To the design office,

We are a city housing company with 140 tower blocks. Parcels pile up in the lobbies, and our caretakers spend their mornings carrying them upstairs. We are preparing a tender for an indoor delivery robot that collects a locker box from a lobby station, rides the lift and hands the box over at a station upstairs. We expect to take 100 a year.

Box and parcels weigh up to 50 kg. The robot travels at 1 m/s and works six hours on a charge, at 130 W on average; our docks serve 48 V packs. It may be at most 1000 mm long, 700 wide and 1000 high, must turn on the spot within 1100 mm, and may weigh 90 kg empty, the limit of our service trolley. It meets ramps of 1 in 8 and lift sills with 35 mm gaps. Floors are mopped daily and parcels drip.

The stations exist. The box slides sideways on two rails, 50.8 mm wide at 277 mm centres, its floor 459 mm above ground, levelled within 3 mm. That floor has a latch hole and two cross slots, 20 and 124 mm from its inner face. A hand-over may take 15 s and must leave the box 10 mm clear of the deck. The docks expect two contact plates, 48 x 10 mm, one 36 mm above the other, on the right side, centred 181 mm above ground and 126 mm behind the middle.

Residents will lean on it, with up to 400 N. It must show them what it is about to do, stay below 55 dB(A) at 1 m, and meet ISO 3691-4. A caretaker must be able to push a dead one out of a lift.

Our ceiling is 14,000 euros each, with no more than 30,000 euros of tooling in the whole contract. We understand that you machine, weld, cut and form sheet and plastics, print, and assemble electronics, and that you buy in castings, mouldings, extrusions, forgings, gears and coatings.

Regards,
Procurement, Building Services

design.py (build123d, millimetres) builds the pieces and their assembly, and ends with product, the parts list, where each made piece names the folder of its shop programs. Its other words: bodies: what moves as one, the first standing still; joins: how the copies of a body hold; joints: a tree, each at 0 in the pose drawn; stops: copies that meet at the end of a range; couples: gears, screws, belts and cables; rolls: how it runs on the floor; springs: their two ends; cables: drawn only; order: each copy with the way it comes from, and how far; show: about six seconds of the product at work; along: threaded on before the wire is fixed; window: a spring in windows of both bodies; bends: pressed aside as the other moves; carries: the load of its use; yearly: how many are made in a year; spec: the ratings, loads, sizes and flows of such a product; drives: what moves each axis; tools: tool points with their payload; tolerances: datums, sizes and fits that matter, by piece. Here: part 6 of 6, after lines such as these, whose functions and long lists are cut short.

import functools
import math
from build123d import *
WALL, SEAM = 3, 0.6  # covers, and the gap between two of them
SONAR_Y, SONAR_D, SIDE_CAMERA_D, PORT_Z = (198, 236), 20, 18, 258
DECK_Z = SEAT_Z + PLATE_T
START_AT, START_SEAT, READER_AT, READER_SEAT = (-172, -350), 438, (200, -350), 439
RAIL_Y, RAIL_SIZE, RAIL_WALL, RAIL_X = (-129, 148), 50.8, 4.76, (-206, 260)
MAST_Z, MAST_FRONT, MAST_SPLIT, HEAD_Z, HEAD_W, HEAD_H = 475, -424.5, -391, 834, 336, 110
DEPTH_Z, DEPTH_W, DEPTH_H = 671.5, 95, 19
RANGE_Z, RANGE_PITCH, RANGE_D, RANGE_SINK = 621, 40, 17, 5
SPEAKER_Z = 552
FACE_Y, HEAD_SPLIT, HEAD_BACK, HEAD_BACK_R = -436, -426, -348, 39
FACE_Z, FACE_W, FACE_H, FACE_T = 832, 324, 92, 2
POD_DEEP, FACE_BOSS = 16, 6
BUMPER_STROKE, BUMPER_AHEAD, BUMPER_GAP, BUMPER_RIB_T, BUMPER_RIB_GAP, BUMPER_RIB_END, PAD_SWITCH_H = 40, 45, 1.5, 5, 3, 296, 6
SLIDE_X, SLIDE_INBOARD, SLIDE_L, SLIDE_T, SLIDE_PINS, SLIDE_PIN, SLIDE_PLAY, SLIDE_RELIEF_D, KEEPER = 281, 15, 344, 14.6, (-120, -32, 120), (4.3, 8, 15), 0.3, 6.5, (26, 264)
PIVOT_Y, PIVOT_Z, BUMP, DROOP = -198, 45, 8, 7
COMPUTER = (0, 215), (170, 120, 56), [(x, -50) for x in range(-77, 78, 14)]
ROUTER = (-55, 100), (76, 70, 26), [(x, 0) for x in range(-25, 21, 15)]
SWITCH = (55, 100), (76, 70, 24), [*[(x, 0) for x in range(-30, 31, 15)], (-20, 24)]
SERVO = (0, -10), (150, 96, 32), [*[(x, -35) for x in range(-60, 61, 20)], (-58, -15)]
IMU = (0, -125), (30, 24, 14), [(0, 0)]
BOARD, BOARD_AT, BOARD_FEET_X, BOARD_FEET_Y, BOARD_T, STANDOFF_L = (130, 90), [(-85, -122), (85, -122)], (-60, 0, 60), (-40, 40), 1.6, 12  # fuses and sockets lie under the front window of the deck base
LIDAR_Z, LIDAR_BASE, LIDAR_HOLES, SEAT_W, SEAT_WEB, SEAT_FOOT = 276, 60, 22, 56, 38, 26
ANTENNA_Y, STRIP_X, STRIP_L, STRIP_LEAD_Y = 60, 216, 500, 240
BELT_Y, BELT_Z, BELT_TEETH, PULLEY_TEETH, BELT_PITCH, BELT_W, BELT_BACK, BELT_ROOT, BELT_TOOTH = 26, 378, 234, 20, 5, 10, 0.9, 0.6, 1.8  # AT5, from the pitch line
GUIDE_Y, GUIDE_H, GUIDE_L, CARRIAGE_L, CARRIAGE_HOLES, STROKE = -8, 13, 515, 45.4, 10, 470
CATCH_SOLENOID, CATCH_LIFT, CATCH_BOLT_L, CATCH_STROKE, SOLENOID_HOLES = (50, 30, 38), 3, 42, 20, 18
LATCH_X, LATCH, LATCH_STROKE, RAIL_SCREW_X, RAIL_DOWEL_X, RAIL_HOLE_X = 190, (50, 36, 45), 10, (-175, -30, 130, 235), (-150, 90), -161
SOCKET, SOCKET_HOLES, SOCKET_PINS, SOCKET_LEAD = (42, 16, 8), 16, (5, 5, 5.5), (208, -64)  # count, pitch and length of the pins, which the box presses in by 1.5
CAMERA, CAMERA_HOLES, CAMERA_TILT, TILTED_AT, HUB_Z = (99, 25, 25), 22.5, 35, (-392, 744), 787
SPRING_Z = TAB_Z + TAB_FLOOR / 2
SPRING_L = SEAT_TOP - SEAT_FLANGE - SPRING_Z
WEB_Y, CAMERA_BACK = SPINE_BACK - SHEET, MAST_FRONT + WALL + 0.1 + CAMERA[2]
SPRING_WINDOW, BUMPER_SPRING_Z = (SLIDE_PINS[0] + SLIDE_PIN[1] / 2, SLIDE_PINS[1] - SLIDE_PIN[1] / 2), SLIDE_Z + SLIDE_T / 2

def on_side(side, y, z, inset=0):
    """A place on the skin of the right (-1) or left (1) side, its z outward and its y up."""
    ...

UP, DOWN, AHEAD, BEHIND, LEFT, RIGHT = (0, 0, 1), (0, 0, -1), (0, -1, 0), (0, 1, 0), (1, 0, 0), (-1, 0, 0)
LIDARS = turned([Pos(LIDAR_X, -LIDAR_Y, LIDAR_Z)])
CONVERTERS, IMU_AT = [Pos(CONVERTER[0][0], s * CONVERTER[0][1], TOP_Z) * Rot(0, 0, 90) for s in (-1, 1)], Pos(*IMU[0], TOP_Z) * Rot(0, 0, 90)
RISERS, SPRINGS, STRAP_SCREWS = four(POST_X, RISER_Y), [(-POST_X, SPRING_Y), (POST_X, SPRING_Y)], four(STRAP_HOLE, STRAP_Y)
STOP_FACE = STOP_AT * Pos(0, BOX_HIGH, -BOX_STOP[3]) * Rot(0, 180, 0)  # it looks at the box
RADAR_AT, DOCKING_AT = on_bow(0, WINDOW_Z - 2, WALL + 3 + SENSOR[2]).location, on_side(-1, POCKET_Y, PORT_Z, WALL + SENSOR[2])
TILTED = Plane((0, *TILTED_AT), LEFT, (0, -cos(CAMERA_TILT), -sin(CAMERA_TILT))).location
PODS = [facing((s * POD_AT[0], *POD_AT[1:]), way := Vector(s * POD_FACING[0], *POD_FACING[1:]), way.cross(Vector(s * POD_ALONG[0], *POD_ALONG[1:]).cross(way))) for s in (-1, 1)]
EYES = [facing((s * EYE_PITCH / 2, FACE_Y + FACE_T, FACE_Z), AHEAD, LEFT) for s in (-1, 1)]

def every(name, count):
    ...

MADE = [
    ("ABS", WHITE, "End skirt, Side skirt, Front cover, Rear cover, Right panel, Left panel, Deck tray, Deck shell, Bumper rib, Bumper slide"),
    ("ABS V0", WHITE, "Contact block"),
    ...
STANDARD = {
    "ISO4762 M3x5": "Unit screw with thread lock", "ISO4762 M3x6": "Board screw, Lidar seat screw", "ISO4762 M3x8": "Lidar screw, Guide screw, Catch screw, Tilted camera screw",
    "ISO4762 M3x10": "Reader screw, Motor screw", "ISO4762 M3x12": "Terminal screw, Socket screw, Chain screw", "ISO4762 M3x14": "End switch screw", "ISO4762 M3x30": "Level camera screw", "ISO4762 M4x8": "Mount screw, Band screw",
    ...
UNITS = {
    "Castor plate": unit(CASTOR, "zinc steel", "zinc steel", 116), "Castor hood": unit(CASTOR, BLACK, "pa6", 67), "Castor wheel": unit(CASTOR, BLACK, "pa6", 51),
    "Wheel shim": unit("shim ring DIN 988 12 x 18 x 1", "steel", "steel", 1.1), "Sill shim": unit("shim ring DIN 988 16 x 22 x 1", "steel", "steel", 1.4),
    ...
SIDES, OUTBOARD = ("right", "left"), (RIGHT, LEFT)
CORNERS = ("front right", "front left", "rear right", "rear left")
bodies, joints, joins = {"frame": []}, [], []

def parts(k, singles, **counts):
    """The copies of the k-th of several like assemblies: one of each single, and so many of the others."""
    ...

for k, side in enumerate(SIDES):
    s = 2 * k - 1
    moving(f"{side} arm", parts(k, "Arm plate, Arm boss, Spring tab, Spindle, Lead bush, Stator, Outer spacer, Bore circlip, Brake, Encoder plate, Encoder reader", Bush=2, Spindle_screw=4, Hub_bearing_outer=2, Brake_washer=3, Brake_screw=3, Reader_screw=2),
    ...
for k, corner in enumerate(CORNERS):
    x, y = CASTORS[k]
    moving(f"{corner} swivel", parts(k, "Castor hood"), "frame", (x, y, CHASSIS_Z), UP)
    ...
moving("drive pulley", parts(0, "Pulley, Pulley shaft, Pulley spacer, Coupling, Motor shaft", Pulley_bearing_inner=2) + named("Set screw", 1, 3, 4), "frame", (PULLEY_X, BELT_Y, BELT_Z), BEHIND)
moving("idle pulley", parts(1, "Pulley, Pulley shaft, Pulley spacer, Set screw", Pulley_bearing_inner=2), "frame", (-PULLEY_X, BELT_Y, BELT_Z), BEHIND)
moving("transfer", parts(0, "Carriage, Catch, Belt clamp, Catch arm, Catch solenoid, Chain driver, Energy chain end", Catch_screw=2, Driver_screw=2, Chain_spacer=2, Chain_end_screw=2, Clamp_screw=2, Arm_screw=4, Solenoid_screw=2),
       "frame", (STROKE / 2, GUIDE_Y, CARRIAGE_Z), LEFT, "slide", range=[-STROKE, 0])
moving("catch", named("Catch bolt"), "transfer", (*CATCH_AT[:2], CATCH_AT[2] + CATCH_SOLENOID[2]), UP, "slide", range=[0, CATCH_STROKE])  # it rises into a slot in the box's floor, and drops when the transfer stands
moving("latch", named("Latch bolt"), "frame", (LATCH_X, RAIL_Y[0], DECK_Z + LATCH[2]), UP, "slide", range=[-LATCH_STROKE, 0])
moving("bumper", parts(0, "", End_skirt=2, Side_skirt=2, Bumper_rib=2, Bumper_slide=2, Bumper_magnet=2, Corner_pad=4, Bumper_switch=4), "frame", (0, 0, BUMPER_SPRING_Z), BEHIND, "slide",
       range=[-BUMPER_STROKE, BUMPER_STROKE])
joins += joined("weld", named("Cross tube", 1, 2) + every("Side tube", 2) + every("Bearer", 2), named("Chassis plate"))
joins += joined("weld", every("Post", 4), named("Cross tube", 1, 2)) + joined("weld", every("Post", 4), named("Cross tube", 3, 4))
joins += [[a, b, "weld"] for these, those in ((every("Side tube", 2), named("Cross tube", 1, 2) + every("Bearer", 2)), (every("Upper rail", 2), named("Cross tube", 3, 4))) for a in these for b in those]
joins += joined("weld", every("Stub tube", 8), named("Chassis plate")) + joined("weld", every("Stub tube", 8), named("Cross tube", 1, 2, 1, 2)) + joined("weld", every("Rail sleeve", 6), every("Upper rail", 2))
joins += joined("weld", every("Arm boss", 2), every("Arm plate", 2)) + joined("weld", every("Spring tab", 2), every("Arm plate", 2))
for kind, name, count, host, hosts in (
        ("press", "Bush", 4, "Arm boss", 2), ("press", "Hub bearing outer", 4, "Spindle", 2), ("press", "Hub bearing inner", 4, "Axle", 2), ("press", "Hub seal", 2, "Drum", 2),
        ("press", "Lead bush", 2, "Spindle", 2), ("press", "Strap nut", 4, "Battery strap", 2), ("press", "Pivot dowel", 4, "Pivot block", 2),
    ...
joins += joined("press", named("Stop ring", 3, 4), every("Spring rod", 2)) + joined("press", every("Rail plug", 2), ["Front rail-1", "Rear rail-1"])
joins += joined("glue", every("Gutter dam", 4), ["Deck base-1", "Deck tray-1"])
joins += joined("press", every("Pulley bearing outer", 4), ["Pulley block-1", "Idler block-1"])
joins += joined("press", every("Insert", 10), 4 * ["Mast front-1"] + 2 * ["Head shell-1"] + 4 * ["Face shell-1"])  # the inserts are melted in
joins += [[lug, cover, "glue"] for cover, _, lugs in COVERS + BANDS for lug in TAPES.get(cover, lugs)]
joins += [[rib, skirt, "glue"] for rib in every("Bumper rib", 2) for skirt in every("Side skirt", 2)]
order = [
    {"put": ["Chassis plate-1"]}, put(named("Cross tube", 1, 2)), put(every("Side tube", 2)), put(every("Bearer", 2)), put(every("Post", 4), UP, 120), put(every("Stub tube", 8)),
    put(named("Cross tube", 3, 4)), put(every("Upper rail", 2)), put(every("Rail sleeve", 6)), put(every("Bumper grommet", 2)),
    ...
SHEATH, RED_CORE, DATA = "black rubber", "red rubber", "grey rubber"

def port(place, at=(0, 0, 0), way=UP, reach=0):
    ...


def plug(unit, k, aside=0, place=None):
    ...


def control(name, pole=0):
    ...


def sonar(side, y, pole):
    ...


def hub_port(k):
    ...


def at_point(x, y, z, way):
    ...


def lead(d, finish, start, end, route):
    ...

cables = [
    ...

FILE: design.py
    lead(4, SHEATH, port(STOP_FACE, (0, -SOCKET[1] / 2, SOCKET[2] / 2), AHEAD), control("box"), "z430 x208 z367.5 x y-112.5 z340 y"),
    lead(3, DATA, at_point(*READER_AT, READER_SEAT, DOWN), plug(COMPUTER, 9), "z395 y-205 x30 z332.5 x5 y140 x y"),
    # Sensors of the base
    lead(2.5, DATA, control("right sonars"), sonar(-1, -SONAR_Y[1], -1), "z265 x162.5 z285 x-267.5 y z"),
    lead(2.5, DATA, sonar(-1, -SONAR_Y[1], 1), sonar(-1, -SONAR_Y[0], -1), "x-265 z235 y z"),
    lead(2.5, DATA, sonar(-1, -SONAR_Y[0], 1), sonar(-1, SONAR_Y[0], -1), "x-265 z235 y z"),
    lead(2.5, DATA, sonar(-1, SONAR_Y[0], 1), sonar(-1, SONAR_Y[1], -1), "x-265 y"),
    lead(3, DATA, port(on_side(-1, 0, PORT_Z), (0, 0, -WALL - 17), DOWN), plug(COMPUTER, 0), "x-170 z345 y x"),
    lead(2, SHEATH, port(on_side(-1, ANTENNA_Y, PORT_Z + 10, WALL + 1.2), way=DOWN), plug(ROUTER, 0), "x-100 y80 z295 y x"),
    lead(2.5, DATA, control("left sonars"), sonar(1, -SONAR_Y[1], -1), "z277.5 x260 z y"),
    lead(2.5, DATA, sonar(1, -SONAR_Y[1], 1), sonar(1, -SONAR_Y[0], -1), "x265 z235 y z"),
    lead(2.5, DATA, sonar(1, -SONAR_Y[0], 1), sonar(1, SONAR_Y[0], -1), "x265 z290 y z"),
    lead(2.5, DATA, sonar(1, SONAR_Y[0], 1), sonar(1, SONAR_Y[1], -1), "x265 y"),
    lead(3, DATA, port(on_side(1, 0, PORT_Z), (0, 0, -WALL - 17), DOWN), plug(COMPUTER, 8), "x97.5 y142.5 x z322.5 y"),
    lead(2, SHEATH, port(on_side(1, ANTENNA_Y, PORT_Z + 10, WALL + 1.2), way=DOWN), plug(ROUTER, 1), "x135 z295 x y"),
    lead(4, DATA, port(LIDARS[0], (0, LIDAR_BASE / 2, 10), BEHIND), plug(SWITCH, 3), "y-200 x z315 y"),
    lead(4, DATA, port(LIDARS[1], (0, LIDAR_BASE / 2, 10), BEHIND), plug(SWITCH, 1), "y280 x z340 y"),
    lead(3, DATA, port(RADAR_AT, way=DOWN), plug(COMPUTER, 1), "y-340 z235 y-185 z345 y x"),
    lead(3, DATA, port(DOCKING_AT, way=DOWN), plug(COMPUTER, 11), "x-97.5 z322.5 x y"),
    lead(3, DATA, plug(IMU, 0, 0, IMU_AT), control("inertial unit"), "z272.5 y-167.5 x y"),
    # Buses
    lead(3, DATA, control("servo"), plug(SERVO, 3), "z280 x y"),
    lead(3, DATA, control("computer"), plug(COMPUTER, 5), "z327.5 x y"),
    lead(4, DATA, plug(SWITCH, 2), plug(COMPUTER, 7), "z340 x y"),
    lead(4, DATA, plug(SWITCH, 0), plug(ROUTER, 3), "z300 x"),
    # Mast and head
    lead(3, DATA, at_point(0, MAST_FRONT + WALL + RANGE_SINK + BOARD_T, RANGE_Z, BEHIND), control("range"), "y-380 z460 y-355 z390 y-220 z285 y-195 x y"),
    lead(3, SHEATH, at_point(0, MAST_FRONT + WALL + 13, SPEAKER_Z - 16, DOWN), plug(COMPUTER, 2), "z452.5 y-355 x z390 y-220 z340 y"),
    lead(3.5, DATA, at_point(-30, CAMERA_BACK - 6, DEPTH_Z - CAMERA[1] / 2, DOWN), plug(COMPUTER, 3), "z465 x5 y-355 z390 y-220 z340 y135 x y"),
    lead(3, DATA, port(TILTED, way=DOWN, reach=13), plug(COMPUTER, 4), "z770 y-407.5 x-60 z357.5 y-282.5 z330 x y"),
    lead(4, DATA, hub_port(6), plug(COMPUTER, 6), "y-410 x-67.5 z395 y-205 z347.5 x y"),
    lead(2.5, DATA, at_point(0, FACE_Y + FACE_T + WALL + FACE_BOSS + BOARD_T, FACE_Z - 6, BEHIND), hub_port(3), "y-405 z"),
    lead(2.5, DATA, port(EYES[0], (0, 0, -WALL - FACE_BOSS - BOARD_T), DOWN), hub_port(2), "y-405 x z"),
    lead(2.5, DATA, port(PODS[0], (0, 0, -POD_DEEP), DOWN, 16), hub_port(1), "x-85 y-425 x-50 y-405 x z"),
    lead(2.5, DATA, port(EYES[1], (0, 0, -WALL - FACE_BOSS - BOARD_T), DOWN), hub_port(4), "y-405 x z"),
    lead(2.5, DATA, port(PODS[1], (0, 0, -POD_DEEP), DOWN, 16), hub_port(5), "y-357.5 x z840 y-400 z"),
]

product = {
    "name": "Indoor delivery robot",
    "yearly": 100,
    "pieces": {**{name: {"folder": name.lower().replace(" ", "_"), "material": material, "finish": finish} for material, finish, names in MADE for name in names.split(", ")},
               **{name: {"bought": size} for size, names in STANDARD.items() for name in names.split(", ")}, **UNITS},
    "bodies": bodies,
    "joins": joins,
    "joints": joints,
    "stops": [*[{"joint": f"{side} arm", "at": at, "between": [f"Spring tab-{k + 1}", f"Stop ring-{k + i}"]} for k, side in enumerate(SIDES) for at, i in ((BUMP, 1), (-DROOP, 3))],
              *[{"joint": "transfer", "at": at, "between": ["Carriage-1", f"End stop buffer-{i}"]} for at, i in ((-STROKE, 1), (0, 2))],
              *[{"joint": "catch", "at": at, "between": ["Catch bolt-1", "Catch solenoid-1"]} for at in (0, CATCH_STROKE)],
              *[{"joint": "latch", "at": at, "between": ["Latch bolt-1", "Latch-1"]} for at in (-LATCH_STROKE, 0)],
              *[{"joint": "bumper", "at": at, "between": ["Bumper slide-1", "Slide sleeve-3"]} for at in (-BUMPER_STROKE, BUMPER_STROKE)]],
    "couples": [{"follows": "drive pulley", "drive": "transfer", "ratio": 360 / (PULLEY_TEETH * BELT_PITCH), "between": ["Pulley-1", "Catch-1"], "belt": "Belt-1"},  # the motor turns the pulley, and the belt draws the catch
                {"follows": "idle pulley", "drive": "drive pulley", "between": ["Pulley-2", "Pulley-1"], "belt": "Belt-1"}],
    "bends": [[seal, "Catch arm-1"] for seal in every("Slot seal", 2)],
    "springs": [{"copy": f"Spring-{k + 1}", "from": [f"{side} arm", [*SPRINGS[k], SPRING_Z]], "to": ["frame", [*SPRINGS[k], SPRING_Z + SPRING_L]]} for k, side in enumerate(SIDES)]
    + [{"copy": f"Bumper spring-{k + 1}", "from": ["frame", [x, SPRING_WINDOW[0], BUMPER_SPRING_Z]], "to": ["bumper", [x, SPRING_WINDOW[1], BUMPER_SPRING_Z]], "window": True} for k, x in enumerate((-SLIDE_X, SLIDE_X))],
    "rolls": {"along": list(AHEAD), "wheels": [[f"{side} wheel", f"Tyre-{k + 1}"] for k, side in enumerate(SIDES)]
              + [[f"{corner} castor {i}", f"Castor wheel-{2 * k + i}"] for k, corner in enumerate(CORNERS) for i in (1, 2)]},
    "drives": [*[{"joint": f"{side} wheel", "by": parts(k, "Stator, Rotor"), "rated": 9.8, "peak": 20, "speed": 696, "brake": True} for k, side in enumerate(SIDES)],
               {"joint": "transfer", "by": ["Gear motor-1", "Motor shaft-1"], "rated": 150, "peak": 220, "speed": 100},
               {"joint": "catch", "by": ["Catch solenoid-1", "Catch bolt-1"], "rated": 5, "peak": 10, "speed": 75},
               {"joint": "latch", "by": ["Latch-1", "Latch bolt-1"], "rated": 10, "peak": 20, "speed": 50}],
    "tools": [{"on": "Deck plate-1", "at": [0, sum(RAIL_Y) / 2, DECK_Z], "payload_kg": 50}],
    # The box's flat floor slides on the tapes (at 0.2, 98 N for 50 kg), with a guide bar outside each rail. It has a hole for the latch, and two cross slots for the catch, 20 and 124 from its inner face:
    # a long stroke in the outer one and a short stroke in the inner push it 559, with 10 to spare, until it stands 14 clear of the deck on its station's rails, which are levelled to the robot's within 3.
    # Its pads meet the socket's pins head-on.
    "carries": [{"on": ["Front slide tape-1", "Rear slide tape-1"], "newtons": 490}],
    "tolerances": {"together": [["Deck plate", "Front rail"], ["Deck plate", "Rear rail"], ["Chassis plate", "Pivot block"]]},
    "cables": cables,
    "order": order,
    "show": [{"light": True, "seconds": 0.3}, {"move": {"roll": 600}, "seconds": 1.5}, {"move": {"latch": -LATCH_STROKE, "catch": CATCH_STROKE}, "seconds": 0.3}, {"move": {"transfer": -STROKE}, "seconds": 1.3},
             {"move": {"catch": 0}, "seconds": 0.3}, {"move": {"transfer": 0}, "seconds": 1.1}, {"move": {"latch": 0}, "seconds": 0.3},
             {"move": {"roll": 0, **{f"{corner} swivel": 180 for corner in CORNERS}}, "seconds": 1.5}],
    "spec": {"grams": 70000, "volts": 48, "watts": 130, "run_hours": 6},
}
